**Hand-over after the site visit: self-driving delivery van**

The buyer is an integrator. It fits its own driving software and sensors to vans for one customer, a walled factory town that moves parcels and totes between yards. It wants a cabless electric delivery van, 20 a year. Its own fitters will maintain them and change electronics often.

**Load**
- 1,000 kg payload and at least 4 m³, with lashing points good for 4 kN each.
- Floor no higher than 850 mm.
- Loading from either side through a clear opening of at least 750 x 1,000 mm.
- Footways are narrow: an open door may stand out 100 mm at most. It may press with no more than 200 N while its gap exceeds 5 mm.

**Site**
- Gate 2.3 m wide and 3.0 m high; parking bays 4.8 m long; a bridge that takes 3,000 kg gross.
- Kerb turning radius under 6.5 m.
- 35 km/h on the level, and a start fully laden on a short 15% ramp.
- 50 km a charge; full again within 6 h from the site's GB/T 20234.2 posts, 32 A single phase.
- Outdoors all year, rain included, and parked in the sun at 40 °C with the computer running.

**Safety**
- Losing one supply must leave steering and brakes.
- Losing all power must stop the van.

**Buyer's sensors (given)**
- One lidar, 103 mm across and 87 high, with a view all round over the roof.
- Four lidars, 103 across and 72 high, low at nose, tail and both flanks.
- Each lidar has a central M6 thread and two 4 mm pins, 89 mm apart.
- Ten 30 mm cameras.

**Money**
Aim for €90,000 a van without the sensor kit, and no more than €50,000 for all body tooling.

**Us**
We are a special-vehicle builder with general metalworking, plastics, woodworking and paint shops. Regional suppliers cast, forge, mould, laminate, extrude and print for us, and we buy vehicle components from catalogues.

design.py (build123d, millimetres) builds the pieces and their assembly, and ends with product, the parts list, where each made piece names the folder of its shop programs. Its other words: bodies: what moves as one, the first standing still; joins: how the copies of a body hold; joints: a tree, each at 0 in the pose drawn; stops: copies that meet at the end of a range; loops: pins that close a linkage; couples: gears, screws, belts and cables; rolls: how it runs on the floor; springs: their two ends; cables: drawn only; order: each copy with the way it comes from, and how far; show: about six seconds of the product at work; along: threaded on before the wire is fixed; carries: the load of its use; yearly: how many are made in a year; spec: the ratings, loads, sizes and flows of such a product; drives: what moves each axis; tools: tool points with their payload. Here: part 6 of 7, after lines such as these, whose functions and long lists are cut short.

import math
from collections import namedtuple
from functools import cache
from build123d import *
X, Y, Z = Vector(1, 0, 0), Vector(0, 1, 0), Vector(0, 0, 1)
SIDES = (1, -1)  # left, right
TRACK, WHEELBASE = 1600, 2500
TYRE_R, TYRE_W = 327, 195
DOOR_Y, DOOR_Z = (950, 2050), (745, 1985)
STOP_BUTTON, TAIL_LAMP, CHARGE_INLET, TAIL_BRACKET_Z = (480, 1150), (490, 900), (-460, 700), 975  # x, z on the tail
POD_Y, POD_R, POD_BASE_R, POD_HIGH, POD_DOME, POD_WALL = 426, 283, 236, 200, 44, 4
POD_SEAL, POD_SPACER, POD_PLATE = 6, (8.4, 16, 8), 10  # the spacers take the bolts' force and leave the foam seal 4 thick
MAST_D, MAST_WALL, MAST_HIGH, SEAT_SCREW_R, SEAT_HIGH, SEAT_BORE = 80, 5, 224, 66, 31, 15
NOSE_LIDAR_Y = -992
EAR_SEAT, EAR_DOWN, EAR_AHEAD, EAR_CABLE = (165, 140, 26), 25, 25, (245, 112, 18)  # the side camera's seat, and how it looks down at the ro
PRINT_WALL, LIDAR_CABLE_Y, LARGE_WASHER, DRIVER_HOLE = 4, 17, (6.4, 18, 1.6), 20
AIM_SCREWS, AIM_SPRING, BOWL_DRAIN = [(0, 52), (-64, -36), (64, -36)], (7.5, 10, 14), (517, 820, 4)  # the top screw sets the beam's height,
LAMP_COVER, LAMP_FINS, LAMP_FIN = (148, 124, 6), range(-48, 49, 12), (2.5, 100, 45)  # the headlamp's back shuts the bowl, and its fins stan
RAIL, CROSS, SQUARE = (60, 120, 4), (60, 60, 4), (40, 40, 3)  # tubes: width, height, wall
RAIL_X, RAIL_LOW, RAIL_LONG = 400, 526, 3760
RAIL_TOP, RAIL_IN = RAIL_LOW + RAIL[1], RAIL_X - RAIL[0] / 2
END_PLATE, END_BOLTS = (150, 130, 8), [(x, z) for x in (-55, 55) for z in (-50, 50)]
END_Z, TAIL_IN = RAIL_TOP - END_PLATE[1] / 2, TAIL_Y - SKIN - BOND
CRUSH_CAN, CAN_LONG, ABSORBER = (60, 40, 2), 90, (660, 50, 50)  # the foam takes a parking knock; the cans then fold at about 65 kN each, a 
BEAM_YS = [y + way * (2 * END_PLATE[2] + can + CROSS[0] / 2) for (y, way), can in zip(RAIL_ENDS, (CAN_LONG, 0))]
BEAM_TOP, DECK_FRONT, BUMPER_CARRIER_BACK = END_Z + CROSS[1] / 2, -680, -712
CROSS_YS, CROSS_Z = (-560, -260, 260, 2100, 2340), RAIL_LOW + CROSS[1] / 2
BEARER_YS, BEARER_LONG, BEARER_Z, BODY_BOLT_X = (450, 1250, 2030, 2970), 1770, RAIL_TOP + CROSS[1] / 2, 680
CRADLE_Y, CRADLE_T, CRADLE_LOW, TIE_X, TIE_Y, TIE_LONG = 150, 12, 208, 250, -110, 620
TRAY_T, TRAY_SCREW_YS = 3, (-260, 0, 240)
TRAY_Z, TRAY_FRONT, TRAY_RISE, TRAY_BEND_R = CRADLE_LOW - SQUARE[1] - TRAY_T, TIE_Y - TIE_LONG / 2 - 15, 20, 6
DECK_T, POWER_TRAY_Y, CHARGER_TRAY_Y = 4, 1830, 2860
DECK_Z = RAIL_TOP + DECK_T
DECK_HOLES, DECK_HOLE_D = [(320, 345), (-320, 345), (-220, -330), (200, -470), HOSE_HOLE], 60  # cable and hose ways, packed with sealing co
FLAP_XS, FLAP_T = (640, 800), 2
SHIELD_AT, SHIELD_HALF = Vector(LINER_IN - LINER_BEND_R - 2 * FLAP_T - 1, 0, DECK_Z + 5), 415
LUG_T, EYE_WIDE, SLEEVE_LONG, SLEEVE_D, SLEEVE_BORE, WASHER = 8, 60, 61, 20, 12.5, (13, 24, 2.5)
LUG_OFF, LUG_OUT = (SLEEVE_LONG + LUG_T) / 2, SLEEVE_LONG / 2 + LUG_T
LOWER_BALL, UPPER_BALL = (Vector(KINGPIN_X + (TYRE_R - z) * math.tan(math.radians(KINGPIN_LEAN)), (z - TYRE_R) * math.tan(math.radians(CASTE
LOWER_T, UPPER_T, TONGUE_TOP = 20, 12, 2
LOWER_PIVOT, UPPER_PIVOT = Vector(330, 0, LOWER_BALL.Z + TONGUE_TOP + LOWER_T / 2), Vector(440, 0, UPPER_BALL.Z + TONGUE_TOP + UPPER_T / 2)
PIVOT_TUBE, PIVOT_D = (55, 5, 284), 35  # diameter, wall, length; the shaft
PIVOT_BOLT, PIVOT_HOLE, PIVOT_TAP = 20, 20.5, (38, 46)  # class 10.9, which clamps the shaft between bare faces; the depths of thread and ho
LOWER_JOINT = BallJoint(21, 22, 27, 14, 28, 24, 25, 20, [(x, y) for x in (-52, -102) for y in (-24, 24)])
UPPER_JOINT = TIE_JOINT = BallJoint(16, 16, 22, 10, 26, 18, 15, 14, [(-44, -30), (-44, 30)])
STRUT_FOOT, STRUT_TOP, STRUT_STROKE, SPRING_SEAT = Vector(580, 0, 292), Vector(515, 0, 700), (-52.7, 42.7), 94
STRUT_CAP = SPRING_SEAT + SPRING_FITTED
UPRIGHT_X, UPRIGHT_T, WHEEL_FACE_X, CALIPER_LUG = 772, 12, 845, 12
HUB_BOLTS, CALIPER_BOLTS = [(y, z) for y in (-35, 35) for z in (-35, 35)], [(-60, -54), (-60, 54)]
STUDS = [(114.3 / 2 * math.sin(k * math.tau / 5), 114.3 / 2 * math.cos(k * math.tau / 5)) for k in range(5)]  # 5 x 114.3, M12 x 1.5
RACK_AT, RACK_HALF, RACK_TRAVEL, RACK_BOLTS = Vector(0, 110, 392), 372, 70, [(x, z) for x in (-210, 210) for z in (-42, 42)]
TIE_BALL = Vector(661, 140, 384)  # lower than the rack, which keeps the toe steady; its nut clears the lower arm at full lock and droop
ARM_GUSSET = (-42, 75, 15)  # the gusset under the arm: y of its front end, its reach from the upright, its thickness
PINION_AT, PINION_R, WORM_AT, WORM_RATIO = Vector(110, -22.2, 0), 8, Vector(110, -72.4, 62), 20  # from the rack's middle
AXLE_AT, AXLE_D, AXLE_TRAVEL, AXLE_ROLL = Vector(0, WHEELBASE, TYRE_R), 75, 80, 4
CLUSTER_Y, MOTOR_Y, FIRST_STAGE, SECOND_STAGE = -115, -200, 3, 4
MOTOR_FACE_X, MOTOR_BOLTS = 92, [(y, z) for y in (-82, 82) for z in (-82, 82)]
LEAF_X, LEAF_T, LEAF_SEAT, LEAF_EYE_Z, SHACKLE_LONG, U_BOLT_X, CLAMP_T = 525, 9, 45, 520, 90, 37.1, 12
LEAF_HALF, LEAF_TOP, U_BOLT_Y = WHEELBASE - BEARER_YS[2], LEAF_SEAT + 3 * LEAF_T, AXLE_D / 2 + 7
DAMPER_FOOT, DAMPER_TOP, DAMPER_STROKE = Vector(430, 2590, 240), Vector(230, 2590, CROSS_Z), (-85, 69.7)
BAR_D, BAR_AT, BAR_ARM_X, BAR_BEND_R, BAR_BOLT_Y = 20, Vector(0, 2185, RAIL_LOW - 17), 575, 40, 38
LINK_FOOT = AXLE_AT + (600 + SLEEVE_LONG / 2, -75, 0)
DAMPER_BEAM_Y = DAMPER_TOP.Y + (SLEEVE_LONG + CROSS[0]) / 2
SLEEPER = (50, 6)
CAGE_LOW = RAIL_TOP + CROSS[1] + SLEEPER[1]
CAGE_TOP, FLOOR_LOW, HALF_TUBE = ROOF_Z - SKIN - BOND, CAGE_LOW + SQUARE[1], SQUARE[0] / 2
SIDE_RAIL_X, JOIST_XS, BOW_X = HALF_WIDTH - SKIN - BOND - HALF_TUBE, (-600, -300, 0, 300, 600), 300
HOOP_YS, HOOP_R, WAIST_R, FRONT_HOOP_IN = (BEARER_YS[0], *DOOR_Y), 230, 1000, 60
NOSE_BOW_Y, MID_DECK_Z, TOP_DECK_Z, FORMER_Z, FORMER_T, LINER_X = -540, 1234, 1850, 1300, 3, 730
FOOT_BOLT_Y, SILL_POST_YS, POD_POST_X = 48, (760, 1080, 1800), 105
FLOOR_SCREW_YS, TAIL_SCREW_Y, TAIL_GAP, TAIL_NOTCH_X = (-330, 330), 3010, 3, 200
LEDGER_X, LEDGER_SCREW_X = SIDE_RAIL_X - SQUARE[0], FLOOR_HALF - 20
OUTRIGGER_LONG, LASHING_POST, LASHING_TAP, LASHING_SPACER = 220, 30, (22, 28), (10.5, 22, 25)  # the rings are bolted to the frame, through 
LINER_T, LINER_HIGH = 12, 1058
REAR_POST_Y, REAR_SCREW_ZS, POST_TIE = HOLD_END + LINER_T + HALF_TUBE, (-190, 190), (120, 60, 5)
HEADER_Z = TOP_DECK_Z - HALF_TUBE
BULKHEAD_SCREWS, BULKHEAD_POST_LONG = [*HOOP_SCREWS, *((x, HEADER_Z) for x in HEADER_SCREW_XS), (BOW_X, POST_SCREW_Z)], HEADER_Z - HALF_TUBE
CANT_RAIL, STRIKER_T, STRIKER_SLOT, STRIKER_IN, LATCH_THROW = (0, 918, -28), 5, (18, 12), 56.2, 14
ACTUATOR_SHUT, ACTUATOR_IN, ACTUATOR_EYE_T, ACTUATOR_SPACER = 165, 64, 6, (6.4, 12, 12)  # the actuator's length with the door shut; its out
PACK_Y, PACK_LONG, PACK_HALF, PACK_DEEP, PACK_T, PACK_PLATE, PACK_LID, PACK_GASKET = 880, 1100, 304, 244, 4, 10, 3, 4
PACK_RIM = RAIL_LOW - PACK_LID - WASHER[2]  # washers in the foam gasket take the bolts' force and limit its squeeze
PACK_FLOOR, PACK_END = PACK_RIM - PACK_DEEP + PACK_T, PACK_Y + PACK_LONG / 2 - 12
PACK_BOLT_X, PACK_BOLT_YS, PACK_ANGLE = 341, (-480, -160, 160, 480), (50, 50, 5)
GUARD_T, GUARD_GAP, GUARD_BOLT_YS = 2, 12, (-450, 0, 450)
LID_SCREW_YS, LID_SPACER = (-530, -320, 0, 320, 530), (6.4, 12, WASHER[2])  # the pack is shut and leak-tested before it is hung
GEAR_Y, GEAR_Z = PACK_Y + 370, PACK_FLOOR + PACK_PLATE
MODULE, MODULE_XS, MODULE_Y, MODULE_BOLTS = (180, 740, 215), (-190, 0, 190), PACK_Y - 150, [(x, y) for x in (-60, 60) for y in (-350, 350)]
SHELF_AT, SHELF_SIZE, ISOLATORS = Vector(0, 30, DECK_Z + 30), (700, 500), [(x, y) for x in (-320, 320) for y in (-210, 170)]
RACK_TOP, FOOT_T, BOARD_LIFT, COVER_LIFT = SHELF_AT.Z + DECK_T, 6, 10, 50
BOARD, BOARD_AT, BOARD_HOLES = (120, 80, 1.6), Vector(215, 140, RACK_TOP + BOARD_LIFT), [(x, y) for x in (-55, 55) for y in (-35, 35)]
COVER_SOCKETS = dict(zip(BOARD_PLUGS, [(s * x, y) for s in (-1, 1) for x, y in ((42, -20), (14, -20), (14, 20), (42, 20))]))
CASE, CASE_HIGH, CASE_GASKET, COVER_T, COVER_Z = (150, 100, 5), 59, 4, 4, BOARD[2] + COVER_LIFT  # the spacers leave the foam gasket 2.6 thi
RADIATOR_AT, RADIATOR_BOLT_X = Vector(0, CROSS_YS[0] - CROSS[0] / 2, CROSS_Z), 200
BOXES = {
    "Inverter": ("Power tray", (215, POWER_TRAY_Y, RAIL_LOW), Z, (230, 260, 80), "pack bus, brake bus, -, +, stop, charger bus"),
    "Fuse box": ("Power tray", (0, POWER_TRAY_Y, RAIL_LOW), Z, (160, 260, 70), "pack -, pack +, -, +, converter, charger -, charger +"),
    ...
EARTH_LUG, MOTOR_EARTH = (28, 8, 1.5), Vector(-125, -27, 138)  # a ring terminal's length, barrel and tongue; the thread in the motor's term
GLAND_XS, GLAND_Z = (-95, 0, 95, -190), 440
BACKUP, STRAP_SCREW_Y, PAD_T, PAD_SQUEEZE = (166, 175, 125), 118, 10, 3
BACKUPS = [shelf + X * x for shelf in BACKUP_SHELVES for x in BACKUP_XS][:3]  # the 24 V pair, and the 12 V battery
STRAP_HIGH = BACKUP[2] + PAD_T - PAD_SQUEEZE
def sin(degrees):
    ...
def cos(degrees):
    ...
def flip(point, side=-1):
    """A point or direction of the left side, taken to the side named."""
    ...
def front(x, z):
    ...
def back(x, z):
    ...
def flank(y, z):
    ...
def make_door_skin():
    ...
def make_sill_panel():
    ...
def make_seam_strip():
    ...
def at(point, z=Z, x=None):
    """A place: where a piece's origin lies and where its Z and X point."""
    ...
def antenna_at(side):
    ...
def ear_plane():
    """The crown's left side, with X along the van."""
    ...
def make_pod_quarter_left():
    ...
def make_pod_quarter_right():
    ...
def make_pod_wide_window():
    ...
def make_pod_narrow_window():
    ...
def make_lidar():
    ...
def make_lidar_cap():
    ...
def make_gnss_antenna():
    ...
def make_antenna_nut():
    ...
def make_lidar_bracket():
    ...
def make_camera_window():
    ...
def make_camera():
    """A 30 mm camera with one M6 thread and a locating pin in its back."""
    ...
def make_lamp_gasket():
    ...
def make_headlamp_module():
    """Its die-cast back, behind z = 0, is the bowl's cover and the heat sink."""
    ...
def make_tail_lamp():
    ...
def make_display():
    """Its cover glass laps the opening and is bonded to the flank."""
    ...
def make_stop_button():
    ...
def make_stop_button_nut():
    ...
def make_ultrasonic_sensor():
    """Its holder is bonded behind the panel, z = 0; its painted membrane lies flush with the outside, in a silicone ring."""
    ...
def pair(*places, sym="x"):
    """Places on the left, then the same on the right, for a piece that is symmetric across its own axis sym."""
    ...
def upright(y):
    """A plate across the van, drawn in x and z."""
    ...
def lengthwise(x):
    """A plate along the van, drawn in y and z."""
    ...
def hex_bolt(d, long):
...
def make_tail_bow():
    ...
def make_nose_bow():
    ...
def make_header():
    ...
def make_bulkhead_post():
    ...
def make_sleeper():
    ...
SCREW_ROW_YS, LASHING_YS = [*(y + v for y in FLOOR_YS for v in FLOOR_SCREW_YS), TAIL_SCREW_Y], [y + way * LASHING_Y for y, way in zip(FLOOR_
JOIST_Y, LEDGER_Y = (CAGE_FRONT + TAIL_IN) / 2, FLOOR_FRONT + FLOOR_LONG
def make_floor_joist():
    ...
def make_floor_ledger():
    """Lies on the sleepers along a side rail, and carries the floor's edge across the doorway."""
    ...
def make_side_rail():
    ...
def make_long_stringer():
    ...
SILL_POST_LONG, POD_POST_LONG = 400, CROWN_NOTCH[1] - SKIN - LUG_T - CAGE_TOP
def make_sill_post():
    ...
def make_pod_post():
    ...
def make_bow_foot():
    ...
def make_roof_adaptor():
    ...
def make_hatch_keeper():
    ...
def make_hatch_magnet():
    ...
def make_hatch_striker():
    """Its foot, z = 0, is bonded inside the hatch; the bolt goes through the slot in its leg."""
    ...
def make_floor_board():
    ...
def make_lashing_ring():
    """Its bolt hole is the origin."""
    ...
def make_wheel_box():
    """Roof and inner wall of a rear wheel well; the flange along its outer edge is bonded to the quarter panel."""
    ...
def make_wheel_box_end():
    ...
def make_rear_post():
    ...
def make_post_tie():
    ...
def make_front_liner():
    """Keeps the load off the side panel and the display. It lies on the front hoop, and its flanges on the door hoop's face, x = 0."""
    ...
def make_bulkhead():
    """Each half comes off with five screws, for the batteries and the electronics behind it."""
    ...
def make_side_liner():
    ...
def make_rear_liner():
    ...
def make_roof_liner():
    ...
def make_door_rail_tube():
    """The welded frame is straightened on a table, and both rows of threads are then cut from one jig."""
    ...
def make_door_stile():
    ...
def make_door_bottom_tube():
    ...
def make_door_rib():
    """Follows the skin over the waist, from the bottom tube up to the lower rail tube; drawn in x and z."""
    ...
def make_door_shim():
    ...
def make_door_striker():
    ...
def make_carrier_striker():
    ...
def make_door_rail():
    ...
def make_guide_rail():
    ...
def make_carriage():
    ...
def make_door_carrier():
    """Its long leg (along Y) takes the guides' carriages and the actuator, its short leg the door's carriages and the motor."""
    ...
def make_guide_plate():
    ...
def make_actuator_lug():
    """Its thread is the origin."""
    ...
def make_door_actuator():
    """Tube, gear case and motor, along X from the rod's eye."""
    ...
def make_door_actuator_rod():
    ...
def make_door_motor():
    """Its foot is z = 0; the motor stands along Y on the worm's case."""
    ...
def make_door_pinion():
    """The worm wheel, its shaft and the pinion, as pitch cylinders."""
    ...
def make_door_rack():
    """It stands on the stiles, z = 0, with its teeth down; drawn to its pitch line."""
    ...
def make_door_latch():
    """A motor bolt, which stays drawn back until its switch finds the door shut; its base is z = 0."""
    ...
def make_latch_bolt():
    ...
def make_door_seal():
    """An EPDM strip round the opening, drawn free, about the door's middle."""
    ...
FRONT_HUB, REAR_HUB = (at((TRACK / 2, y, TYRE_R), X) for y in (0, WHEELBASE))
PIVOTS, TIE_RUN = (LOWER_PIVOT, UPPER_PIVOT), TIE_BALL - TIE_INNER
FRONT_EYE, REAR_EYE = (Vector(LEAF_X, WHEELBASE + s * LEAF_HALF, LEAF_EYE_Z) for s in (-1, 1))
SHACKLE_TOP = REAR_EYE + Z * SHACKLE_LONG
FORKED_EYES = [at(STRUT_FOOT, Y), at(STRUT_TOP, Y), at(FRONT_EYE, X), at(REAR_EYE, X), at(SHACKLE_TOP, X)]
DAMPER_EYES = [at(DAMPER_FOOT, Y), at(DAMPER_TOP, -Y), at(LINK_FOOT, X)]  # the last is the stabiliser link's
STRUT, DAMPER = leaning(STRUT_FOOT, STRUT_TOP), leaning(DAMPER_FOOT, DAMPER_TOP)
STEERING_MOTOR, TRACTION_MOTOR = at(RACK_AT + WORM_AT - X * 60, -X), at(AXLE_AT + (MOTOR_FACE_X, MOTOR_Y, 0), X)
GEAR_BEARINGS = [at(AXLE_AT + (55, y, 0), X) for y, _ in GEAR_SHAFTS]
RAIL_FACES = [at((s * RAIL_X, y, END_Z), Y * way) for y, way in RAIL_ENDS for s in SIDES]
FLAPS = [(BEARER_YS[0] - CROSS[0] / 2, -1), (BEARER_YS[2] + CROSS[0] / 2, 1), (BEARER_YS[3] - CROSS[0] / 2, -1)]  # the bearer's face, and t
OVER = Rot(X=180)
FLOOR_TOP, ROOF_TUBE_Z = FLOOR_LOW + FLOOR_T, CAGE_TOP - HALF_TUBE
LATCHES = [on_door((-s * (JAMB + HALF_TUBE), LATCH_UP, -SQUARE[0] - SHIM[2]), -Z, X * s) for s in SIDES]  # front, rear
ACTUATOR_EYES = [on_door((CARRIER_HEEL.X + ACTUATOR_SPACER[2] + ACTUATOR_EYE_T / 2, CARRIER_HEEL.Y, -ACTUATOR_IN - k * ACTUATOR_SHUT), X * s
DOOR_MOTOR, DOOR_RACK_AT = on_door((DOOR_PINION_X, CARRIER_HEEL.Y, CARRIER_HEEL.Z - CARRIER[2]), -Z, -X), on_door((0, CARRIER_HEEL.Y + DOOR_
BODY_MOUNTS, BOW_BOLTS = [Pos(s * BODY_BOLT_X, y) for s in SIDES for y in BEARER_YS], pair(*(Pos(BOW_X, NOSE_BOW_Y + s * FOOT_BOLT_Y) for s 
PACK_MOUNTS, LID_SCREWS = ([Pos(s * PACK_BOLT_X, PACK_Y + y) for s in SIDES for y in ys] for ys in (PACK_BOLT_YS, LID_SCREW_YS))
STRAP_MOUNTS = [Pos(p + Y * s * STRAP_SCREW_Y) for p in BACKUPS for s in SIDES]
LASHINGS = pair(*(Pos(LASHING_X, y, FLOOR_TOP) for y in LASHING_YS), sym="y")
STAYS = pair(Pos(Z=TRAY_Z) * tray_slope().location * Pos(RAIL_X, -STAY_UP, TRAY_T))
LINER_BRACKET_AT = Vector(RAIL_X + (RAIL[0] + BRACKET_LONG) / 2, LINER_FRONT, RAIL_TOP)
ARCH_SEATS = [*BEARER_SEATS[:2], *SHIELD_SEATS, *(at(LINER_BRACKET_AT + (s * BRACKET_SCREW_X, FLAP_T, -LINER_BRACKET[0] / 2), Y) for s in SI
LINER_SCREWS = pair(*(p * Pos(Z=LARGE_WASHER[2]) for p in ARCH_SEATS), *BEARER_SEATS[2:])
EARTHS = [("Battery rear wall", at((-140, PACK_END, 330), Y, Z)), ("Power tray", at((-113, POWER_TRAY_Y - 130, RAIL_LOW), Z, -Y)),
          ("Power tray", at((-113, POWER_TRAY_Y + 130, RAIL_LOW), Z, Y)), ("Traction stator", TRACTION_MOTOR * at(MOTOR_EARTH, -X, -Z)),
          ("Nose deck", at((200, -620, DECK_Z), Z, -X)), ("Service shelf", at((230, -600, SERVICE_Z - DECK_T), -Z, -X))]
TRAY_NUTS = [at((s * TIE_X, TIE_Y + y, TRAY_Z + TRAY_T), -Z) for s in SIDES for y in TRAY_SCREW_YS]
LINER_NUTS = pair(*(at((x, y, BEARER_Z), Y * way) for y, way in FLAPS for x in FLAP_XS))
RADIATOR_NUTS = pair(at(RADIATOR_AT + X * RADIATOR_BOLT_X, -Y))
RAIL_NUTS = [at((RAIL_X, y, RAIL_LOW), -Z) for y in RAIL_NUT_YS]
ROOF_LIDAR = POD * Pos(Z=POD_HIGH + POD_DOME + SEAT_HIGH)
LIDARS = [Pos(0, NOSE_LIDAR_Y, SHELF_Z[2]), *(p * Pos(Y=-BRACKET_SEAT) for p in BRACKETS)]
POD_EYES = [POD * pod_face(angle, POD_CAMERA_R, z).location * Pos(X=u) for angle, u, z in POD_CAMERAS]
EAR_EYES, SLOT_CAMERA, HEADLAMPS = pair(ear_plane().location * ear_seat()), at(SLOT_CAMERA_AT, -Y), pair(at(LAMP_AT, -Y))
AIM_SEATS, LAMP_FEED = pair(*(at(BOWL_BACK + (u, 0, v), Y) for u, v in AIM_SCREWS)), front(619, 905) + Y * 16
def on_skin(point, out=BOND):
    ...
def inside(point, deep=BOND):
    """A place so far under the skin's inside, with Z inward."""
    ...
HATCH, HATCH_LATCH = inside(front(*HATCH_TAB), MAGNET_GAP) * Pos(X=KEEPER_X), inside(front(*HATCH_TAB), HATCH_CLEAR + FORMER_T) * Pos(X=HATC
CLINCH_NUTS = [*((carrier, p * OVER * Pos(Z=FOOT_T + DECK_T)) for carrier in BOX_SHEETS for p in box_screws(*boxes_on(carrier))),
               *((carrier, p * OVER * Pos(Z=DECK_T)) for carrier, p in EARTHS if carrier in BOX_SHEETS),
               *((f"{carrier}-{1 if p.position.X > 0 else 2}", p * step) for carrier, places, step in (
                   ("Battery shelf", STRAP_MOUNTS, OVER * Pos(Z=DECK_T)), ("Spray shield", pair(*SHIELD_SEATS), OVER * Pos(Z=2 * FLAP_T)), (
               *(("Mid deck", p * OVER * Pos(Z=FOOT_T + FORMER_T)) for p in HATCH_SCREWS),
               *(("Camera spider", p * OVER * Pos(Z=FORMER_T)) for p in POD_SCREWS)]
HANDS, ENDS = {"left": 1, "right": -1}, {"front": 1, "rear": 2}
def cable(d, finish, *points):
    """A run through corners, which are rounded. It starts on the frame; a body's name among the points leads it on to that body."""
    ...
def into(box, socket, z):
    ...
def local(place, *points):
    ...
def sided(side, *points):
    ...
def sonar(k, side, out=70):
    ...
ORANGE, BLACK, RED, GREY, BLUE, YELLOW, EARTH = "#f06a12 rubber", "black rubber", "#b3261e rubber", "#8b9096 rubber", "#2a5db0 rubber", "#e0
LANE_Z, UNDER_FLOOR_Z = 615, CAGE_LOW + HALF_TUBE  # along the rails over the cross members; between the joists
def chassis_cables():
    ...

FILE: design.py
def body_cables():
    riser = lambda x, z: [Vector(x, 390, z), Vector(x, 390, 1020)]
    forward = lambda x: [Vector(x, 390, UNDER_FLOOR_Z), Vector(x, 390, 1005)]
    from_tail = lambda aside, y=3122: [Vector(TAIL_NOTCH_X + aside, y, 820), Vector(TAIL_NOTCH_X + aside, y, UNDER_FLOOR_Z), *forward(TAIL_NOTCH_X + aside)]
    pod_hole = lambda k: Vector(math.copysign(SEAT_SCREW_R, POD_EYES[k].position.X) + 6 * cos(90 * k), POD_Y + 6 * sin(90 * k))
    latch_lead = lambda place: local(place, (-45, 0, 15), (-75, 0, 15))
    over_door = lambda k: [Vector(p) + (0, -8 * k, 8 * k) for p in ((750, 860, 1950), (785, 560, 1930), (785, 390, 1930), (700, 390, 1800), (700, 390, 1105), (330, 210, 1105))]
    to_panel = lambda d, hand, load, *points: cable(d, BLACK, *sided(HANDS[hand], *points), *into("Fuse panel", f"{hand} {load}", Vector(points[-1]).Z))
    return [
        cable(7, BLUE, *local(ROOF_LIDAR, (0, LIDAR_CABLE_Y, 0), (0, LIDAR_CABLE_Y, -80), (0, 0, -160), (0, 0, -330)), *riser(0, 2170), *into("Network switch", "lidar 5", 1020)),
        *(cable(3, BLACK, *local(eye, (0, -15, 13), (0, -35, 13), (aside, -45, 13), (aside, -50, -30)), pod_hole(k) + Z * 2360, pod_hole(k) + Z * 2250, *riser(pod_hole(k).X, 2170), *into("Computer", f"camera {k + 1}", 1020))
          for k, (eye, aside) in enumerate(zip(POD_EYES, (-32, 32, 32, 32, 85, 32, 32)))),
        cable(3, BLACK, *local(SLOT_CAMERA, (12, -11, 0), (12, -11, -130)), (12, -480, 1020), *into("Computer", "camera 10", 1020)),
        cable(7, BLUE, *local(LIDARS[0], (0, LIDAR_CABLE_Y, 0)), (0, NOSE_LIDAR_Y + LIDAR_CABLE_Y, 820), (0, -850, 820), (-115, -770, 1010), (-115, -450, 1010), *into("Network switch", "lidar 1", 1010)),
        cable(7, BLUE, *local(LIDARS[3], (0, LIDAR_CABLE_Y, 0), (0, LIDAR_CABLE_Y, -60), (0, 110, -60)), *sided(-1, *from_tail(0, 3134)), *into("Network switch", "lidar 4", 1005)),
        *(run for k, (hand, s) in enumerate(HANDS.items()) for run in (
            cable(3, BLACK, *sided(s, *local(EAR_EYES[0], (15, 0, 18), (45, 0, 18)), *local(ear_plane().location, *((*EAR_CABLE[:2], w) for w in (45, -26))), (700, 400, 2170), *riser(130, 2170)), *into("Computer", f"camera {8 + k}", 1020)),
            cable(5, BLACK, *local(antenna_at(s), -Z * 22, -Z * 80), *sided(s, *riser(180, 2200)), *into("Position receiver", hand + " antenna", 1020)),
            cable(7, BLUE, *sided(s, *local(LIDARS[1], (0, LIDAR_CABLE_Y, 0), (0, LIDAR_CABLE_Y, -60), (0, 106, -60)), (875, 80, 806), (400, 40, 900)), *into("Network switch", f"lidar {2 + k}", 900)),
            cable(7, GREY, *sided(s, *local(on_skin(flank(300, 1400)), -Z * 48, -Z * 130), (700, 300, 1090)), *into("Computer", hand + " display", 1090)),
            cable(5, YELLOW, *sided(s, *local(on_skin(back(*STOP_BUTTON), 0), -Z * 52, -Z * 80), (250, 3070, 1000), *from_tail(-7)), *into("Stop relay", hand + " button", 1005)),
            cable(3, BLACK, *sided(s, LAMP_FEED, LAMP_FEED - X * 12, *local(HEADLAMPS[0], (58, 0, 30), (38, 0, 30)))),
            to_panel(7, hand, "display", *local(on_skin(flank(200, 1400)), -Z * 48, -Z * 130), (700, 200, 1075), (330, 200, 1075)),
            to_panel(6, hand, "headlamp", *local(HEADLAMPS[0], *((-62, 20, -LAMP_COVER[2] - w) for w in (0, 80))), (400, -480, 1000), (120, -480, 1000)),
            to_panel(5, hand, "hatch bolt", *latch_lead(HATCH_LATCH), (110, -780, 1030), (100, -740, 1030)),
            # With a flat battery the hatch is freed by these sheathed cords, whose rings are clipped behind the hem of the bumper's corners
            cable(2, RED, *sided(s, *local(HATCH_LATCH, (-45, 12, 15), (-95, 12, 15)), (190, -780, 1060), (420, -700, 1000), (420, -660, 760), (660, -710, 700), (660, -710, 300), inside(front(660, 260)).position)),
            to_panel(5, hand, "front bolt", *latch_lead(LATCHES[0]), (862, 872, 1310), (886, 870, 990), (886, 870, 820), (886, 60, 820), (400, 0, 1000), (330, 0, 1000)),
            to_panel(5, hand, "rear bolt", *latch_lead(LATCHES[1]), (750, 2125, 1950), *over_door(0)),
            to_panel(6, hand, "door actuator", *local(ACTUATOR_EYES[0], *((ACTUATOR_SHUT - 24, up, 0) for up in (40, 100))), (630, 2003, 1958), (750, 1850, 1958), *over_door(1)),
            # The motor's lead climbs the carrier's long leg and loops across to the harness, inboard of the cant rail
            to_panel(6, hand, "door motor", f"{hand} carrier", *local(DOOR_MOTOR, (0, 135, 28), (0, 170, 28), (-30, 310, 100), (-30, 340, 100)), "frame", (720, 1740, 1935), *over_door(2)),
            to_panel(5, hand, "tail lamp", *local(on_skin(back(*TAIL_LAMP)), -Z * 14, -Z * 70), (250, 3080, 900), *from_tail(7)),
            cable(4, BLACK, *sonar(3, s), *sonar(2, s)[::-1]), cable(4, BLACK, *sonar(4, s), *sonar(5, s)[::-1]),
            cable(4, BLACK, *sonar(1, s, 100), *sided(s, (290, -696, 500), (290, -696, 800), (300, -790, 860)), *sonar(0, s, 100)[::-1]),
            to_panel(4, hand, "nose sensors", *sonar(0, 1, 100), (280, -770, 1000), (100, -770, 1000)),
            to_panel(4, hand, "side sensors", *sonar(2, 1, 100), (780, 560, 690), (250, 560, 690), (250, 510, UNDER_FLOOR_Z), *forward(250)),
            to_panel(4, hand, "tail sensors", *sonar(5, 1, 100), (130, 3050, UNDER_FLOOR_Z), *forward(130)))),
    ]


# Supply rails:
#   96 V, 450 A peak: three 32 V 270 Ah modules through the 500 A main fuse, the disconnect, two contactors with precharge, and the fuse box.
#     It feeds the inverter (400 A fuse, 70 mm2; three phases and the resolver lead to the traction motor) and the converter (40 A, 2 x 6 mm2); the charger (68 A; 80 A fuse, 16 mm2 a pole) fills it.
#   24 V main, 80 A: the converter. The fuse panel feeds the steering motor's first winding (25 A), the brake actuator's first input (25 A) and the parking actuator's release (7.5 A).
#   24 V reserve, 50 A: two 12 V batteries in series, charged from the main rail through a 15 A fuse and a diode. Their own fuse box, which has no relay, feeds the second winding (25 A)
#     and the brake actuator's second input (25 A). Either rail alone steers and brakes, and each unit reports a dead input; drivers and sensors are built in, and sleep once the van is parked.
#   12 V, 80 A: the third battery (100 A fuse), charged by the converter, so that this rail is live with the contactors open. The fuse panel feeds the computer (40 A, 2 x 6 mm2),
#     each display (10 A), switch (10 A), router, receivers, master controller, stop relay, battery manager, lamps, horn, pump, fan, bolts and each door's drives (10 A): 67 A while driving, 77 A with horn and bolts or doors.
#     Lidars are fed through the switch's leads, cameras and antennas through their coaxial leads, light strips by their headlamps; ultrasonic sensors hang in pairs on one bus lead.
#     While the van sleeps, the standby converter (5 A) feeds the handset's receiver and tops the battery up, until the pack is down to a fifth; with a plug in, the charger's auxiliary output (10 A) does.
#     Under 11.8 V the panel cuts every load off. Its jump-start posts lie behind the hatch.
#   The 96 V string floats; 24 V and 12 V share one return. Each lead to a unit holds its supply and its return.
# Switching on: the handset's wake contact, or a plug in the inlet, pulls in the fuse panel's main relays. Controller and battery manager start on the 12 V rail,
#   the stop relay closes, and the manager precharges and closes the contactors; only then does the converter run.
# The coolant pump runs whenever the computer does, parked and after a stop too; the radiator's fan runs from 45 C at the computer's cold plate or in the inverter.
#   Over 65 C at the cold plate's inlet the controller cuts the traction power back, and if the plate goes on heating it parks the van and shuts the computer down.
# The master controller runs three CAN buses: traction (brakes, inverter, battery manager, charger), steering (motor and angle sensor) and body (fuse panel, parking actuator, door motors and actuators, ultrasonic sensors).
#   It works the bolts through four relay coils in the fuse panel, one for the direction and one for each door and the hatch, each pair of bolts on its own 7.5 A fuse.
#   It reads their closed switches and the inlet's plug contact, and gives no torque while one is open or a plug is in. Each 12 V feed that leaves its board has a resettable fuse.
#   It works the doors' drives through the panel's reversing relays. A door's motor is fed through its actuator's outer limit switch, and the actuator draws in only with the motor
#   at the shut end; at 150 N the motor stops and runs back. Drawing in, the actuator stops and runs back at 100 N; it has its full force only in the last 4, where the door meets its seal,
#   and pushes the door out again if the bolts' closed switches aren't made within 2 s.
# Both stop buttons and the radio stop break both channels of the stop relay by wire; the controller can drop that relay too, but can't hold it in. When it drops, or loses its supply, the inverter is
#   disabled, the service brake goes on from either rail and the parking brake by its spring; the contactors' coils lose their feed 0.5 s later. Steering, brakes, lamps and doors run on
#   from their batteries; the panel sheds the displays at once, and the computer and sensors after two minutes.
CABLES = chassis_cables() + body_cables()


if __name__ == "__main__":
    frame_rail = make_frame_rail()
    cross_member = make_cross_member()
    body_bearer = make_body_bearer()
    crush_tube = make_crush_tube()
    end_plate = make_end_plate()
    crash_beam = make_crash_beam()
    crush_can = make_crush_can()
    crash_beam_bolt = hex_bolt(10, 35)
    crash_beam_nut = lock_nut(10)
    cradle_plate = make_cradle_plate()
    cradle_gusset = make_cradle_gusset()
    cradle_tie = make_cradle_tie()
    strut_tower = make_strut_tower()
    spray_shield = make_spray_shield()
    liner_bracket = make_liner_bracket()
    undertray_stay = make_undertray_stay()
    outrigger = make_outrigger()
    lashing_post = make_lashing_post()
    spring_hanger = make_spring_hanger()
    shackle_block = make_shackle_block()
    battery_bearer = make_battery_bearer()
    clinch_nut = make_clinch_nut()
    frame_rivet_nut = rivet_nut(6)
    rail_rivet_nut = rivet_nut(10)
    deck_grommet = make_deck_grommet()
    undertray_screw = cap_screw(6, 16)
    splash_guard = make_splash_guard()
    liner_screw = cap_screw(6, 16)
    lower_wishbone = make_lower_wishbone()
    upper_wishbone = make_upper_wishbone()
    pivot_tube = make_pivot_tube()
    pivot_bush = make_pivot_bush()
    pivot_shaft = make_pivot_shaft()
    pivot_bolt = hex_bolt(PIVOT_BOLT, 45)
    strut_lug = make_strut_lug()
    strut_body = make_strut_body()
    strut_rod = make_strut_rod()
    strut_eye = make_strut_eye()
    strut_buffer = make_strut_buffer()
    front_spring = make_front_spring()
    pivot_sleeve = make_pivot_sleeve()
    eye_bolt = hex_bolt(12, 100)
    eye_nut = lock_nut(12)
    lower_ball_joint = make_lower_ball_joint()
    lower_ball_stud = make_lower_ball_stud()
    lower_stud_nut = lock_nut(LOWER_JOINT.thread)
    ball_joint = make_ball_joint()
    ball_stud = make_ball_stud()
    lower_joint_bolt = hex_bolt(12, 35)
    upper_joint_bolt = hex_bolt(12, 25)
    ball_stud_nut = lock_nut(14)
    upright_piece = make_upright()
    arm_gusset = make_arm_gusset()
    lower_lug = make_lower_lug()
    upper_lug = make_upper_lug()
    hub_bearing = make_hub_bearing()
    hub = make_hub()
    hub_bolt = hex_bolt(12, 25)
    front_disc = make_front_disc()
    rear_disc = make_rear_disc()
    front_caliper = make_front_caliper()
    rear_caliper = make_rear_caliper()
    caliper_bolt = hex_bolt(12, 25)
    wheel = make_wheel()
    tyre = make_tyre()
    wheel_nut = make_wheel_nut()
    tie_rod = make_tie_rod()
    tie_rod_stud = taper_stud(TIE_JOINT)
    rack_bolt = hex_bolt(12, 30)
    half_shaft = make_half_shaft()
    gear_bearing_inner = bearing_ring(SHAFT_BEARING, True)
    gear_bearing_outer = bearing_ring(SHAFT_BEARING, False)
    carrier_bearing_inner = bearing_ring(CARRIER_BEARING, True)
    carrier_bearing_outer = bearing_ring(CARRIER_BEARING, False)
    wheel_bearing_inner = bearing_ring(WHEEL_BEARING, True)
    wheel_bearing_outer = bearing_ring(WHEEL_BEARING, False)
    motor_bolt = hex_bolt(10, 30)
    leaf_spring = make_leaf_spring()
    u_bolt = make_u_bolt()
    spring_plate = make_spring_plate()
    u_bolt_nut = lock_nut(14)
    shackle_bush = make_shackle_bush()
    shackle_plate = make_shackle_plate()
    bump_stop = make_bump_stop()
    damper_body_piece = make_damper_body()
    damper_rod_piece = make_damper_rod()
    eye_washer = ring(*WASHER)
    axle_lug_bolt = hex_bolt(12, 80)
    damper_top_bolt = hex_bolt(12, 140)
    stabiliser_mount = make_stabiliser_mount()
    saddle_bolt = hex_bolt(10, 25)
    stabiliser_link = make_stabiliser_link()
    guard_bolt = flange_bolt(10, 25)
    gasket_washer = ring(*WASHER)
    lid_spacer = ring(*LID_SPACER)
    lid_screw = cap_screw(6, 20)
    lid_nut = lock_nut(6)
    cell_module = make_cell_module()
    module_bolt = flange_bolt(8, 16)
    cable_gland = make_cable_gland()
    battery_bolt = flange_bolt(12, 30)
    battery_nut = make_battery_nut()
    box_screw = cap_screw(6, 14)
    earth_lug = make_earth_lug()
    earth_screw = cap_screw(6, 12)
    radiator_screw = cap_screw(6, 20)
    backup_battery = make_backup_battery()
    battery_seat = make_battery_seat()
    battery_pad = make_battery_pad()
    battery_strap = make_battery_strap()
    strap_screw = cap_screw(6, 14)
    isolator = make_isolator()
    isolator_bolt = hex_bolt(8, 12)
    board_standoff = standoff(BOARD_LIFT)
    cover_standoff = standoff(COVER_LIFT)
    controller_socket = make_controller_socket()
    socket_nut = make_socket_nut()
    cover_screw = cap_screw(3, 10)
    sleeper = make_sleeper()
    body_bolt = flange_bolt(12, 90)
    body_nut = lock_nut(12)
    floor_joist = make_floor_joist()
    side_rail = make_side_rail()
    floor_ledger = make_floor_ledger()
    battery_shelf = make_battery_shelf()
    sill_post = make_sill_post()
    door_hoop = make_door_hoop()
    bulkhead_post = make_bulkhead_post()
    long_stringer = make_long_stringer()
    nose_bow = make_nose_bow()
    tail_bow = make_tail_bow()
    rear_post = make_rear_post()
    post_tie = make_post_tie()
    bow_foot = make_bow_foot()
    foot_bolt = flange_bolt(8, 25)
    foot_nut = lock_nut(8)
    pod_post = make_pod_post()
    cage_rivet_nut = rivet_nut(6)
    latch_rivet_nut = rivet_nut(6)
    floor_board_piece = make_floor_board()
    floor_screw = countersunk_screw(6, 35)
    lashing_spacer = ring(*LASHING_SPACER)
    lashing_ring = make_lashing_ring()
    lashing_bolt = hex_bolt(10, 45)
    wheel_box = make_wheel_box()
    wheel_box_end = make_wheel_box_end()
    bulkhead = make_bulkhead()
    bulkhead_screw = cap_screw(6, 25)
    side_liner = make_side_liner()
    rear_liner = make_rear_liner()
    rear_liner_screw = cap_screw(6, 25)
    front_liner = make_front_liner()
    roof_liner = make_roof_liner()
    guide_plate = make_guide_plate()
    guide_rail = make_guide_rail()
    guide_carriage = make_carriage()
    door_carrier = make_door_carrier()
    door_carriage = make_carriage()
    door_rail = make_door_rail()
    guide_rail_screw = cap_screw(5, 20)
    door_rail_screw = cap_screw(5, 16)
    guide_carriage_screw = cap_screw(5, 12)
    door_carriage_screw = cap_screw(5, 12)
    door_rail_tube = make_door_rail_tube()
    door_stile = make_door_stile()
    door_bottom_tube = make_door_bottom_tube()
    door_rib = make_door_rib()
    door_striker = make_door_striker()
    carrier_striker = make_carrier_striker()
    door_latch = make_door_latch()
    latch_bolt = make_latch_bolt()
    latch_screw = cap_screw(6, 25)
    door_shim = make_door_shim()
    actuator_lug = make_actuator_lug()
    door_actuator = make_door_actuator()
    door_actuator_rod = make_door_actuator_rod()
    actuator_spacer = ring(*ACTUATOR_SPACER)
    actuator_screw = cap_screw(6, 25)
    door_motor = make_door_motor()
    door_pinion = make_door_pinion()
    door_rack = make_door_rack()
    door_motor_screw = cap_screw(5, 12)

    door_rack_screw = cap_screw(5, 20)
    door_seal = make_door_seal()
    door_skin = make_door_skin()
    sill_panel = make_sill_panel()
    seam_strip = make_seam_strip()
    hatch_keeper = make_hatch_keeper()
    hatch_magnet = make_hatch_magnet()
    hatch_striker = make_hatch_striker()
    hatch_latch_screw = cap_screw(6, 14)
    camera_window = make_camera_window()
    lidar_bracket = make_lidar_bracket()
    headlamp_module = make_headlamp_module()
    lamp_gasket = make_lamp_gasket()
    aiming_insert = make_aiming_insert()
    aiming_spring = ring(*AIM_SPRING)
    aiming_screw = cap_screw(6, 35)
    tail_lamp = make_tail_lamp()
    display = make_display()
    stop_button = make_stop_button()
    stop_button_nut = make_stop_button_nut()
    ultrasonic_sensor = make_ultrasonic_sensor()
    lidar = make_lidar()
    lidar_cap = make_lidar_cap()
    camera = make_camera()
    sensor_washer = ring(*LARGE_WASHER)
    sensor_screw = cap_screw(6, 14)
    gnss_antenna = make_gnss_antenna()
    antenna_nut = make_antenna_nut()
    pod_spacer = ring(*POD_SPACER)
    pod_bolt = hex_bolt(8, 25)
    pod_camera_screw = cap_screw(6, 12)
    pod_quarter_left = make_pod_quarter_left()
    pod_quarter_right = make_pod_quarter_right()
    pod_screw = cap_screw(6, 20)
    pod_wide_window = make_pod_wide_window()
    pod_narrow_window = make_pod_narrow_window()
    seat_screw = cap_screw(6, 20)
    assembly = Compound(children=[
        *[place * frame_rail for place in pair(Pos(RAIL_X, RAIL_MID, RAIL_LOW + RAIL[1] / 2))],  # Frame rail
        *[Pos(0, y, CROSS_Z) * cross_member for y in CROSS_YS],  # Cross member
        Pos(0, DAMPER_BEAM_Y, CROSS_Z) * make_damper_beam(),  # Damper beam-1
        *[Pos(0, y, BEARER_Z) * Rot(Z=180 * (y == FRONT_EYE.Y)) * body_bearer for y in BEARER_YS],  # Body bearer
        *[place * crush_tube for place in [*(p * Pos(Z=RAIL_TOP) for p in BODY_MOUNTS), *pair(at(DAMPER_TOP + Y * SLEEVE_LONG / 2, Y))]],  # Crush tube
        *[p * Pos(Z=k * END_PLATE[2]) * end_plate for k in (0.5, 1.5) for p in RAIL_FACES],  # End plate
        *[Pos(0, y, END_Z) * crash_beam for y in BEAM_YS],  # Crash beam
        *[Pos(s * RAIL_X, BEAM_YS[0] + (CROSS[0] + CAN_LONG) / 2, END_Z) * crush_can for s in SIDES],  # Crush can
        Pos(Z=BEAM_TOP) * make_bumper_carrier(),  # Bumper carrier-1
        Pos(0, BEAM_YS[0] - (CROSS[0] + ABSORBER[1]) / 2, END_Z) * make_bumper_absorber(),  # Bumper absorber-1
        *[p * Pos(x, z, 2 * END_PLATE[2]) * crash_beam_bolt for p in RAIL_FACES for x, z in END_BOLTS],  # Crash beam bolt
        *[p * Pos(x, z) * OVER * crash_beam_nut for p in RAIL_FACES for x, z in END_BOLTS],  # Crash beam nut
        *[upright(s * (CRADLE_Y + CRADLE_T / 2)) * cradle_plate for s in SIDES],  # Cradle plate
        *[place * cradle_gusset for place in pair(*(at(X * (RAIL_IN - LUG_T / 2), X * s, Y * s) for s in SIDES), sym="z")],  # Cradle gusset
        *[place * cradle_tie for place in pair(Pos(TIE_X, TIE_Y, CRADLE_LOW - HALF_TUBE))],  # Cradle tie
        Pos(Z=RAIL_TOP) * make_nose_deck(),  # Nose deck-1
        *[place * strut_tower for place in pair(upright(LUG_OFF), upright(-LUG_OFF), sym="z")],  # Strut tower
        *[place * spray_shield for place in pair(at(SHIELD_AT, X))],  # Spray shield
        *[place * liner_bracket for place in pair(at(LINER_BRACKET_AT, -Z))],  # Liner bracket
        *[place * undertray_stay for place in STAYS],  # Undertray stay
        *[place * outrigger for place in pair(*(Pos(RAIL_IN + OUTRIGGER_LONG / 2, y, BEARER_Z) for y in LASHING_YS))],  # Outrigger
        *[p * Pos(Z=-LASHING_SPACER[2]) * lashing_post for p in LASHINGS],  # Lashing post
        *[place * spring_hanger for place in pair(*(at(FRONT_EYE + X * s * LUG_OFF, X) for s in SIDES))],  # Spring hanger
        *[place * shackle_block for place in pair(Pos(SHACKLE_TOP))],  # Shackle block
        *[Pos(s * RAIL_IN, PACK_Y, RAIL_LOW) * Rot(Z=90 + 90 * s) * battery_bearer for s in SIDES],  # Battery bearer
        Pos(0, POWER_TRAY_Y, RAIL_LOW - DECK_T) * make_power_tray(),  # Power tray-1
        Pos(0, CHARGER_TRAY_Y, RAIL_LOW - DECK_T) * make_charger_tray(),  # Charger tray-1
        *[p * clinch_nut for _, p in CLINCH_NUTS],  # Clinch nut
        *[place * frame_rivet_nut for place in TRAY_NUTS + RADIATOR_NUTS + LINER_NUTS],  # Frame rivet nut
        *[place * rail_rivet_nut for place in pair(*RAIL_NUTS)],  # Rail rivet nut
        *[Pos(x, y, RAIL_TOP) * deck_grommet for x, y in DECK_HOLES],  # Deck grommet
        Pos(Z=TRAY_Z) * make_undertray(),  # Undertray-1
        *[p * Pos(Z=TRAY_T) * undertray_screw for p in (*TRAY_NUTS, *(stay * OVER for stay in STAYS))],  # Undertray screw
        Pos() * make_arch_liner_left(),  # Arch liner left-1
        Pos() * make_arch_liner_right(),  # Arch liner right-1
        Pos() * make_arch_seal_left(),  # Arch seal left-1
        Pos() * make_arch_seal_right(),  # Arch seal right-1
        *[place * splash_guard for place in pair(*(at((sum(FLAP_XS) / 2, y + way * FLAP_T / 2, BEARER_Z), -Y) for y, way in FLAPS[1:]))],  # Splash guard
        *[place * sensor_washer for place in pair(*ARCH_SEATS)],  # Liner washer
        *[place * liner_screw for place in LINER_SCREWS],  # Liner screw
        *[place * lower_wishbone for place in pair(Pos(LOWER_PIVOT), sym="z")],  # Lower wishbone
        *[place * upper_wishbone for place in pair(Pos(UPPER_PIVOT), sym="z")],  # Upper wishbone
        *[place * pivot_tube for place in pair(*(at(p, Y) for p in PIVOTS))],  # Pivot tube
        *[place * pivot_bush for place in pair(*(at(p + Y * s * PIVOT_TUBE[2] / 2, Y * s) for p in PIVOTS for s in SIDES))],  # Pivot bush
        *[place * pivot_shaft for place in pair(*(at(p, Y) for p in PIVOTS))],  # Pivot shaft
        *[place * pivot_bolt for place in pair(*(at(p + Y * s * (CRADLE_Y + CRADLE_T), Y * s) for p in PIVOTS for s in SIDES))],  # Pivot bolt
        *[place * strut_lug for place in pair(*(at(STRUT_FOOT + Y * s * LUG_OFF, -Y) for s in SIDES))],  # Strut lug
        *[place * strut_body for place in pair(STRUT)],  # Strut body
        *[place * strut_rod for place in pair(STRUT)],  # Strut rod
        *[place * strut_eye for place in pair(STRUT * Pos(Z=STRUT_CAP))],  # Strut eye
        *[place * strut_buffer for place in pair(STRUT * Pos(Z=STRUT_CAP))],  # Strut buffer
        *[place * front_spring for place in pair(STRUT * Pos(Z=SPRING_SEAT))],  # Front spring
        *[place * pivot_sleeve for place in pair(*FORKED_EYES, *DAMPER_EYES)],  # Pivot sleeve
        *[place * eye_bolt for place in pair(*(p * Pos(Z=LUG_OUT) for p in FORKED_EYES))],  # Eye bolt
        *[place * eye_nut for place in pair(*(p * OVER * Pos(Z=LUG_OUT) for p in FORKED_EYES), DAMPER_EYES[1] * OVER * Pos(Z=SLEEVE_LONG / 2 + CROSS[0]))],  # Eye nut
        *[place * lower_ball_joint for place in pair(Pos(LOWER_BALL), sym="y")],  # Lower ball joint
        *[place * lower_ball_stud for place in pair(Pos(LOWER_BALL), sym="y")],  # Lower ball stud
        *[place * lower_stud_nut for place in pair(at(LOWER_BALL - Z * (LOWER_JOINT.seat + LOWER_JOINT.lug), -Z))],  # Lower stud nut
        *[place * ball_joint for place in pair(Pos(UPPER_BALL), sym="y")],  # Ball joint
        *[place * ball_stud for place in pair(Pos(UPPER_BALL), sym="y")],  # Ball stud
        *[place * lower_joint_bolt for place in pair(*(Pos(LOWER_BALL + (x, y, TONGUE_TOP + LOWER_T)) for x, y in LOWER_JOINT.bolts))],  # Lower joint bolt
        *[place * upper_joint_bolt for place in pair(*(Pos(UPPER_BALL + (x, y, TONGUE_TOP + UPPER_T)) for x, y in UPPER_JOINT.bolts))],  # Upper joint bolt
        *[place * ball_stud_nut for place in pair(*(at(p - Z * (size.seat + size.lug), -Z) for p, size in ((UPPER_BALL, UPPER_JOINT), (TIE_BALL, TIE_JOINT))))],  # Ball stud nut
        *[place * upright_piece for place in pair(at((UPRIGHT_X + UPRIGHT_T / 2, 0, TYRE_R), X), sym="z")],  # Upright
        *[place * lower_lug for place in pair(Pos(LOWER_BALL - Z * LOWER_JOINT.seat), sym="y")],  # Lower lug
        *[place * upper_lug for place in pair(Pos(UPPER_BALL - Z * UPPER_JOINT.seat), sym="y")],  # Upper lug
        Pos(TIE_BALL - Z * TIE_JOINT.seat) * make_steering_arm_left(),  # Steering arm left-1
        Pos(flip(TIE_BALL - Z * TIE_JOINT.seat)) * make_steering_arm_right(),  # Steering arm right-1
        *[place * arm_gusset for place in pair(Pos(UPRIGHT_X, 0, TIE_BALL.Z - TIE_JOINT.seat - TIE_JOINT.lug - ARM_GUSSET[2] / 2), sym="z")],  # Arm gusset
        *[place * hub_bearing for place in pair(FRONT_HUB, sym="y")],  # Hub bearing
        *[place * hub for place in pair(FRONT_HUB)],  # Hub
        *[place * hub_bolt for place in pair(*(at((UPRIGHT_X, y, TYRE_R + z), -X) for y, z in HUB_BOLTS))],  # Hub bolt
        *[place * front_disc for place in pair(FRONT_HUB)],  # Front disc
        *[place * rear_disc for place in pair(REAR_HUB)],  # Rear disc
        *[place * front_caliper for place in pair(FRONT_HUB, sym="y")],  # Front caliper
        *[place * rear_caliper for place in pair(REAR_HUB, sym="y")],  # Rear caliper
        *[place * caliper_bolt for place in pair(*(at((UPRIGHT_X - CALIPER_LUG, axle + y, TYRE_R + z), -X) for axle in (0, WHEELBASE) for y, z in CALIPER_BOLTS))],  # Caliper bolt
        *[place * wheel for place in pair(FRONT_HUB, REAR_HUB)],  # Wheel
        *[place * tyre for place in pair(FRONT_HUB, REAR_HUB)],  # Tyre
        *[hub * Pos(x, y, NUT_SEAT_Z) * wheel_nut for hub in pair(FRONT_HUB, REAR_HUB) for x, y in STUDS],  # Wheel nut
        Pos(RACK_AT) * make_steering_housing(),  # Steering housing-1
        Pos(RACK_AT) * make_steering_rack(),  # Steering rack-1
        Pos(RACK_AT + PINION_AT) * make_steering_pinion(),  # Steering pinion-1
        STEERING_MOTOR * make_steering_stator(),  # Steering stator-1
        STEERING_MOTOR * make_steering_rotor(),  # Steering rotor-1
        *[place * tie_rod for place in pair(at(TIE_INNER, TIE_RUN.cross(Z.cross(TIE_RUN)), TIE_RUN), sym="y")],  # Tie rod
        *[place * tie_rod_stud for place in pair(at(TIE_BALL, Z, TIE_RUN), sym="y")],  # Tie rod stud
        *[at((x, CRADLE_Y + CRADLE_T, RACK_AT.Z + z), Y) * rack_bolt for x, z in RACK_BOLTS],  # Rack bolt
        Pos(AXLE_AT) * make_axle_housing_left(),  # Axle housing left-1
        Pos(AXLE_AT) * make_axle_housing_right(),  # Axle housing right-1
        at(AXLE_AT + Y * MOTOR_Y, X) * make_input_pinion(),  # Input pinion-1
        at(AXLE_AT + Y * CLUSTER_Y, X) * make_gear_cluster(),  # Gear cluster-1
        at(AXLE_AT, X) * make_differential(),  # Differential-1
        *[place * half_shaft for place in pair(REAR_HUB)],  # Half shaft
        *[place * gear_bearing_inner for place in pair(*GEAR_BEARINGS[1:])],  # Gear bearing inner
        *[place * gear_bearing_outer for place in pair(*GEAR_BEARINGS[1:])],  # Gear bearing outer
        *[place * carrier_bearing_inner for place in pair(GEAR_BEARINGS[0])],  # Carrier bearing inner
        *[place * carrier_bearing_outer for place in pair(GEAR_BEARINGS[0])],  # Carrier bearing outer
        *[place * wheel_bearing_inner for place in pair(REAR_HUB * Pos(Z=-9))],  # Wheel bearing inner
        *[place * wheel_bearing_outer for place in pair(REAR_HUB * Pos(Z=-9))],  # Wheel bearing outer
        TRACTION_MOTOR * make_traction_stator(),  # Traction stator-1
        TRACTION_MOTOR * make_traction_rotor(),  # Traction rotor-1
        *[TRACTION_MOTOR * Pos(y, z, 14) * motor_bolt for y, z in MOTOR_BOLTS],  # Motor bolt
        *[place * leaf_spring for place in pair(at(AXLE_AT + (LEAF_X, 0, LEAF_SEAT), Z, Y))],  # Leaf spring
        *[place * u_bolt for place in pair(*(Pos(AXLE_AT + X * (LEAF_X + s * U_BOLT_X)) for s in SIDES))],  # U-bolt
        *[place * spring_plate for place in pair(Pos(AXLE_AT + (LEAF_X, 0, LEAF_TOP)))],  # Spring plate
        *[place * u_bolt_nut for place in pair(*(Pos(AXLE_AT + (LEAF_X + i * U_BOLT_X, k * U_BOLT_Y, LEAF_TOP + CLAMP_T)) for i in SIDES for k in SIDES))],  # U-bolt nut
        *[place * shackle_bush for place in pair(at(SHACKLE_TOP - X * EYE_WIDE / 2, X))],  # Shackle bush
        *[place * shackle_plate for place in pair(*(at((REAR_EYE + SHACKLE_TOP) / 2 + X * s * LUG_OFF, X) for s in SIDES))],  # Shackle plate
        *[place * bump_stop for place in pair(Pos(RAIL_X, WHEELBASE, RAIL_LOW))],  # Bump stop
        *[place * damper_body_piece for place in pair(DAMPER)],  # Damper body
        *[place * damper_rod_piece for place in pair(DAMPER)],  # Damper rod
        *[place * eye_washer for place in pair(*(p * Pos(Z=SLEEVE_LONG / 2) for p in DAMPER_EYES))],  # Eye washer
        *[place * axle_lug_bolt for place in pair(*(p * Pos(Z=SLEEVE_LONG / 2 + WASHER[2]) for p in DAMPER_EYES[::2]))],  # Axle lug bolt
        *[place * damper_top_bolt for place in pair(DAMPER_EYES[1] * Pos(Z=SLEEVE_LONG / 2 + WASHER[2]))],  # Damper top bolt
        Pos(BAR_AT) * make_stabiliser_bar(),  # Stabiliser bar-1
        *[place * stabiliser_mount for place in pair(Pos(RAIL_X, BAR_AT.Y, RAIL_LOW))],  # Stabiliser mount
        *[p * Pos(Z=4) * saddle_bolt for p in pair(*RAIL_NUTS[:2])],  # Saddle bolt
        *[place * stabiliser_link for place in pair(at(LINK_FOOT, Z, Y))],  # Stabiliser link
        Pos(0, PACK_Y, PACK_FLOOR - PACK_T - GUARD_GAP - GUARD_T) * make_battery_guard(),  # Battery guard-1
        *[p * Pos(Z=GUARD_T) * guard_bolt for p in pair(*RAIL_NUTS[3:])],  # Guard bolt
        Pos(0, PACK_Y, PACK_FLOOR - PACK_T) * make_battery_tray(),  # Battery tray-1
        upright(2 * PACK_Y - PACK_END + PACK_PLATE / 2) * make_battery_front_wall(),  # Battery front wall-1
        upright(PACK_END - PACK_PLATE / 2) * make_battery_rear_wall(),  # Battery rear wall-1
        Pos(0, GEAR_Y, PACK_FLOOR) * make_switchgear_plate(),  # Switchgear plate-1
        Pos(0, PACK_Y, PACK_RIM + (WASHER[2] - PACK_GASKET) / 2) * make_battery_gasket(),  # Battery gasket-1
        *[p * Pos(Z=PACK_RIM) * gasket_washer for p in PACK_MOUNTS],  # Gasket washer
        Pos(0, PACK_Y, PACK_RIM + WASHER[2]) * make_battery_lid(),  # Battery lid-1
        *[p * Pos(Z=PACK_RIM) * lid_spacer for p in LID_SCREWS],  # Lid spacer
        *[p * Pos(Z=RAIL_LOW) * lid_screw for p in LID_SCREWS],  # Lid screw
        *[p * Pos(Z=PACK_RIM - PACK_T) * OVER * lid_nut for p in LID_SCREWS],  # Lid nut
        *[Pos(x, MODULE_Y, PACK_FLOOR) * cell_module for x in MODULE_XS],  # Cell module
        *[at((x + u, MODULE_Y + v, PACK_FLOOR - PACK_T), -Z) * module_bolt for x in MODULE_XS for u, v in MODULE_BOLTS],  # Module bolt
        *[at((x, PACK_END, GLAND_Z), Y) * cable_gland for x in GLAND_XS],  # Cable gland
        at((0, 2 * PACK_Y - PACK_END, GLAND_Z), -Y) * make_battery_vent(),  # Battery vent-1
        *[p * Pos(Z=PACK_RIM - PACK_T) * OVER * battery_bolt for p in PACK_MOUNTS],  # Battery bolt
        *[p * Pos(Z=RAIL_LOW + PACK_ANGLE[2]) * battery_nut for p in PACK_MOUNTS],  # Battery nut
        box_at("Inverter") * bought_box("Inverter"),  # Inverter-1
        box_at("Fuse box") * bought_box("Fuse box"),  # Fuse box-1
        box_at("Converter") * bought_box("Converter"),  # Converter-1
        box_at("Charger") * bought_box("Charger"),  # Charger-1
        box_at("Brake actuator") * bought_box("Brake actuator"),  # Brake actuator-1
        box_at("Coolant tank") * bought_box("Coolant tank"),  # Coolant tank-1
        box_at("Brake fluid tank") * bought_box("Brake fluid tank"),  # Brake fluid tank-1
        box_at("Coolant pump") * bought_box("Coolant pump"),  # Coolant pump-1
        box_at("Horn") * bought_box("Horn"),  # Horn-1
        box_at("Fuse panel") * bought_box("Fuse panel"),  # Fuse panel-1
        box_at("Reserve fuse box") * bought_box("Reserve fuse box"),  # Reserve fuse box-1
        box_at("Battery fuse") * bought_box("Battery fuse"),  # Battery fuse-1
        box_at("Computer") * make_computer(),  # Computer-1
        box_at("Network switch") * bought_box("Network switch"),  # Network switch-1
        box_at("Router") * bought_box("Router"),  # Router-1
        box_at("Position receiver") * bought_box("Position receiver"),  # Position receiver-1
        box_at("Radio stop receiver") * bought_box("Radio stop receiver"),  # Radio stop receiver-1
        box_at("Stop relay") * bought_box("Stop relay"),  # Stop relay-1
        box_at("Battery manager") * bought_box("Battery manager"),  # Battery manager-1
        box_at("Minus contactor") * bought_box("Minus contactor"),  # Minus contactor-1
        box_at("Precharge resistor") * bought_box("Precharge resistor"),  # Precharge resistor-1
        box_at("Plus contactor") * bought_box("Plus contactor"),  # Plus contactor-1
        box_at("Standby converter") * bought_box("Standby converter"),  # Standby converter-1
        box_at("Main fuse") * bought_box("Main fuse"),  # Main fuse-1
        box_at("Service disconnect") * bought_box("Service disconnect"),  # Service disconnect-1
        box_at("Parking actuator") * make_parking_actuator(),  # Parking actuator-1
        box_at("Parking actuator") * make_parking_rod(),  # Parking rod-1
        *[place * box_screw for place in box_screws(*BOXES)],  # Box screw
        *[p * earth_lug for _, p in EARTHS],  # Earth lug
        *[p * Pos(Z=EARTH_LUG[2]) * earth_screw for _, p in EARTHS],  # Earth screw
        Pos(RADIATOR_AT) * make_radiator(),  # Radiator-1
        at(RADIATOR_AT - Z * 143, Y) * make_radiator_fan(),  # Radiator fan-1
        *[p * Pos(Z=FOOT_T) * radiator_screw for p in RADIATOR_NUTS],  # Radiator screw
        *[Pos(p) * backup_battery for p in BACKUPS],  # Backup battery
        *[Pos(p) * battery_seat for p in BACKUPS],  # Battery seat
        *[Pos(p + Z * (BACKUP[2] - PAD_SQUEEZE / 2)) * battery_pad for p in BACKUPS],  # Battery pad
        *[Pos(p + Z * STRAP_HIGH) * battery_strap for p in BACKUPS],  # Battery strap
        *[p * Pos(Z=DECK_T + 2) * strap_screw for p in STRAP_MOUNTS],  # Strap screw
        *[Pos(x, SHELF_AT.Y + y, DECK_Z) * isolator for x, y in ISOLATORS],  # Isolator
        *[at((x, SHELF_AT.Y + y, z), way) * isolator_bolt for z, way in ((RAIL_TOP, -Z), (RACK_TOP, Z)) for x, y in ISOLATORS],  # Isolator bolt
        Pos(SHELF_AT) * make_rack_shelf(),  # Rack shelf-1
        Pos(BOARD_AT) * make_controller_board(),  # Controller board-1
        *[Pos(BOARD_AT + (x, y, -BOARD_LIFT)) * board_standoff for x, y in BOARD_HOLES],  # Board standoff
        *[Pos(BOARD_AT + (x, y, BOARD[2])) * cover_standoff for x, y in BOARD_HOLES],  # Cover standoff
        Pos(BOARD_AT + Z * (CASE_HIGH / 2 - BOARD_LIFT)) * make_controller_case(),  # Controller case-1
        Pos(BOARD_AT + Z * (CASE_HIGH - BOARD_LIFT + COVER_Z) / 2) * make_controller_gasket(),  # Controller gasket-1

        Pos(BOARD_AT + Z * COVER_Z) * make_controller_cover(),  # Controller cover-1
        *[Pos(BOARD_AT + (x, y, COVER_Z + COVER_T)) * controller_socket for x, y in COVER_SOCKETS.values()],  # Controller socket
        *[Pos(BOARD_AT + (x, y, COVER_Z)) * OVER * socket_nut for x, y in COVER_SOCKETS.values()],  # Socket nut
        *[Pos(BOARD_AT + (x, y, COVER_Z + COVER_T)) * cover_screw for x, y in BOARD_HOLES],  # Cover screw
        *[Pos(0, y, CAGE_LOW - SLEEPER[1] / 2) * sleeper for y in BEARER_YS],  # Sleeper
        *[p * Pos(Z=CAGE_LOW) * body_bolt for p in BODY_MOUNTS],  # Body bolt
        *[p * Pos(Z=RAIL_TOP) * OVER * body_nut for p in BODY_MOUNTS],  # Body nut
        *[Pos(x, JOIST_Y, CAGE_LOW + HALF_TUBE) * floor_joist for x in JOIST_XS],  # Floor joist
        *[place * side_rail for place in pair(Pos(SIDE_RAIL_X, (HOOP_YS[0] + HOOP_YS[2]) / 2, CAGE_LOW + HALF_TUBE))],  # Side rail
        *[place * floor_ledger for place in pair(Pos(LEDGER_X, LEDGER_Y, CAGE_LOW + HALF_TUBE), sym="y")],  # Floor ledger
        *[place * sill_post for place in pair(*(Pos(SIDE_RAIL_X, y, CAGE_LOW - SILL_POST_LONG / 2) for y in SILL_POST_YS))],  # Sill post
        upright(HOOP_YS[0]) * make_front_hoop(),  # Front hoop-1
        *[upright(y) * door_hoop for y in DOOR_Y],  # Door hoop
        Pos(0, HOOP_YS[0], HEADER_Z) * make_header(),  # Header-1
        *[Pos(x, HOOP_YS[0], FLOOR_LOW + BULKHEAD_POST_LONG / 2) * bulkhead_post for x in JOIST_XS[1:4]],  # Bulkhead post
        *[place * long_stringer for place in pair(Pos(BOW_X, sum(DOOR_Y) / 2, ROOF_TUBE_Z), on_door(CANT_RAIL, Z, Y), sym="y")],  # Long stringer
        *[lengthwise(s * BOW_X) * nose_bow for s in SIDES],  # Nose bow
        *[lengthwise(s * BOW_X) * tail_bow for s in SIDES],  # Tail bow
        *[Pos(s * BOW_X, REAR_POST_Y, (FLOOR_LOW + FLOOR_TOP + LINER_HIGH) / 2) * rear_post for s in SIDES],  # Rear post
        *[place * post_tie for place in pair(at((BOW_X + HALF_TUBE, REAR_POST_Y + POST_TIE[0] / 2 - 12, FLOOR_TOP + LINER_HIGH - SQUARE[0]), X))],  # Post tie
        *[place * bow_foot for place in pair(Pos(BOW_X, NOSE_BOW_Y, DECK_Z))],  # Bow foot
        *[p * Pos(Z=DECK_Z + LUG_T) * foot_bolt for p in BOW_BOLTS],  # Foot bolt
        *[p * Pos(Z=RAIL_TOP) * OVER * foot_nut for p in BOW_BOLTS],  # Foot nut
        *[place * pod_post for place in pair(Pos(POD_POST_X, HOOP_YS[0], CAGE_TOP + POD_POST_LONG / 2))],  # Pod post
        Pos(0, POD_Y, CAGE_TOP + POD_POST_LONG) * make_roof_adaptor(),  # Roof adaptor-1
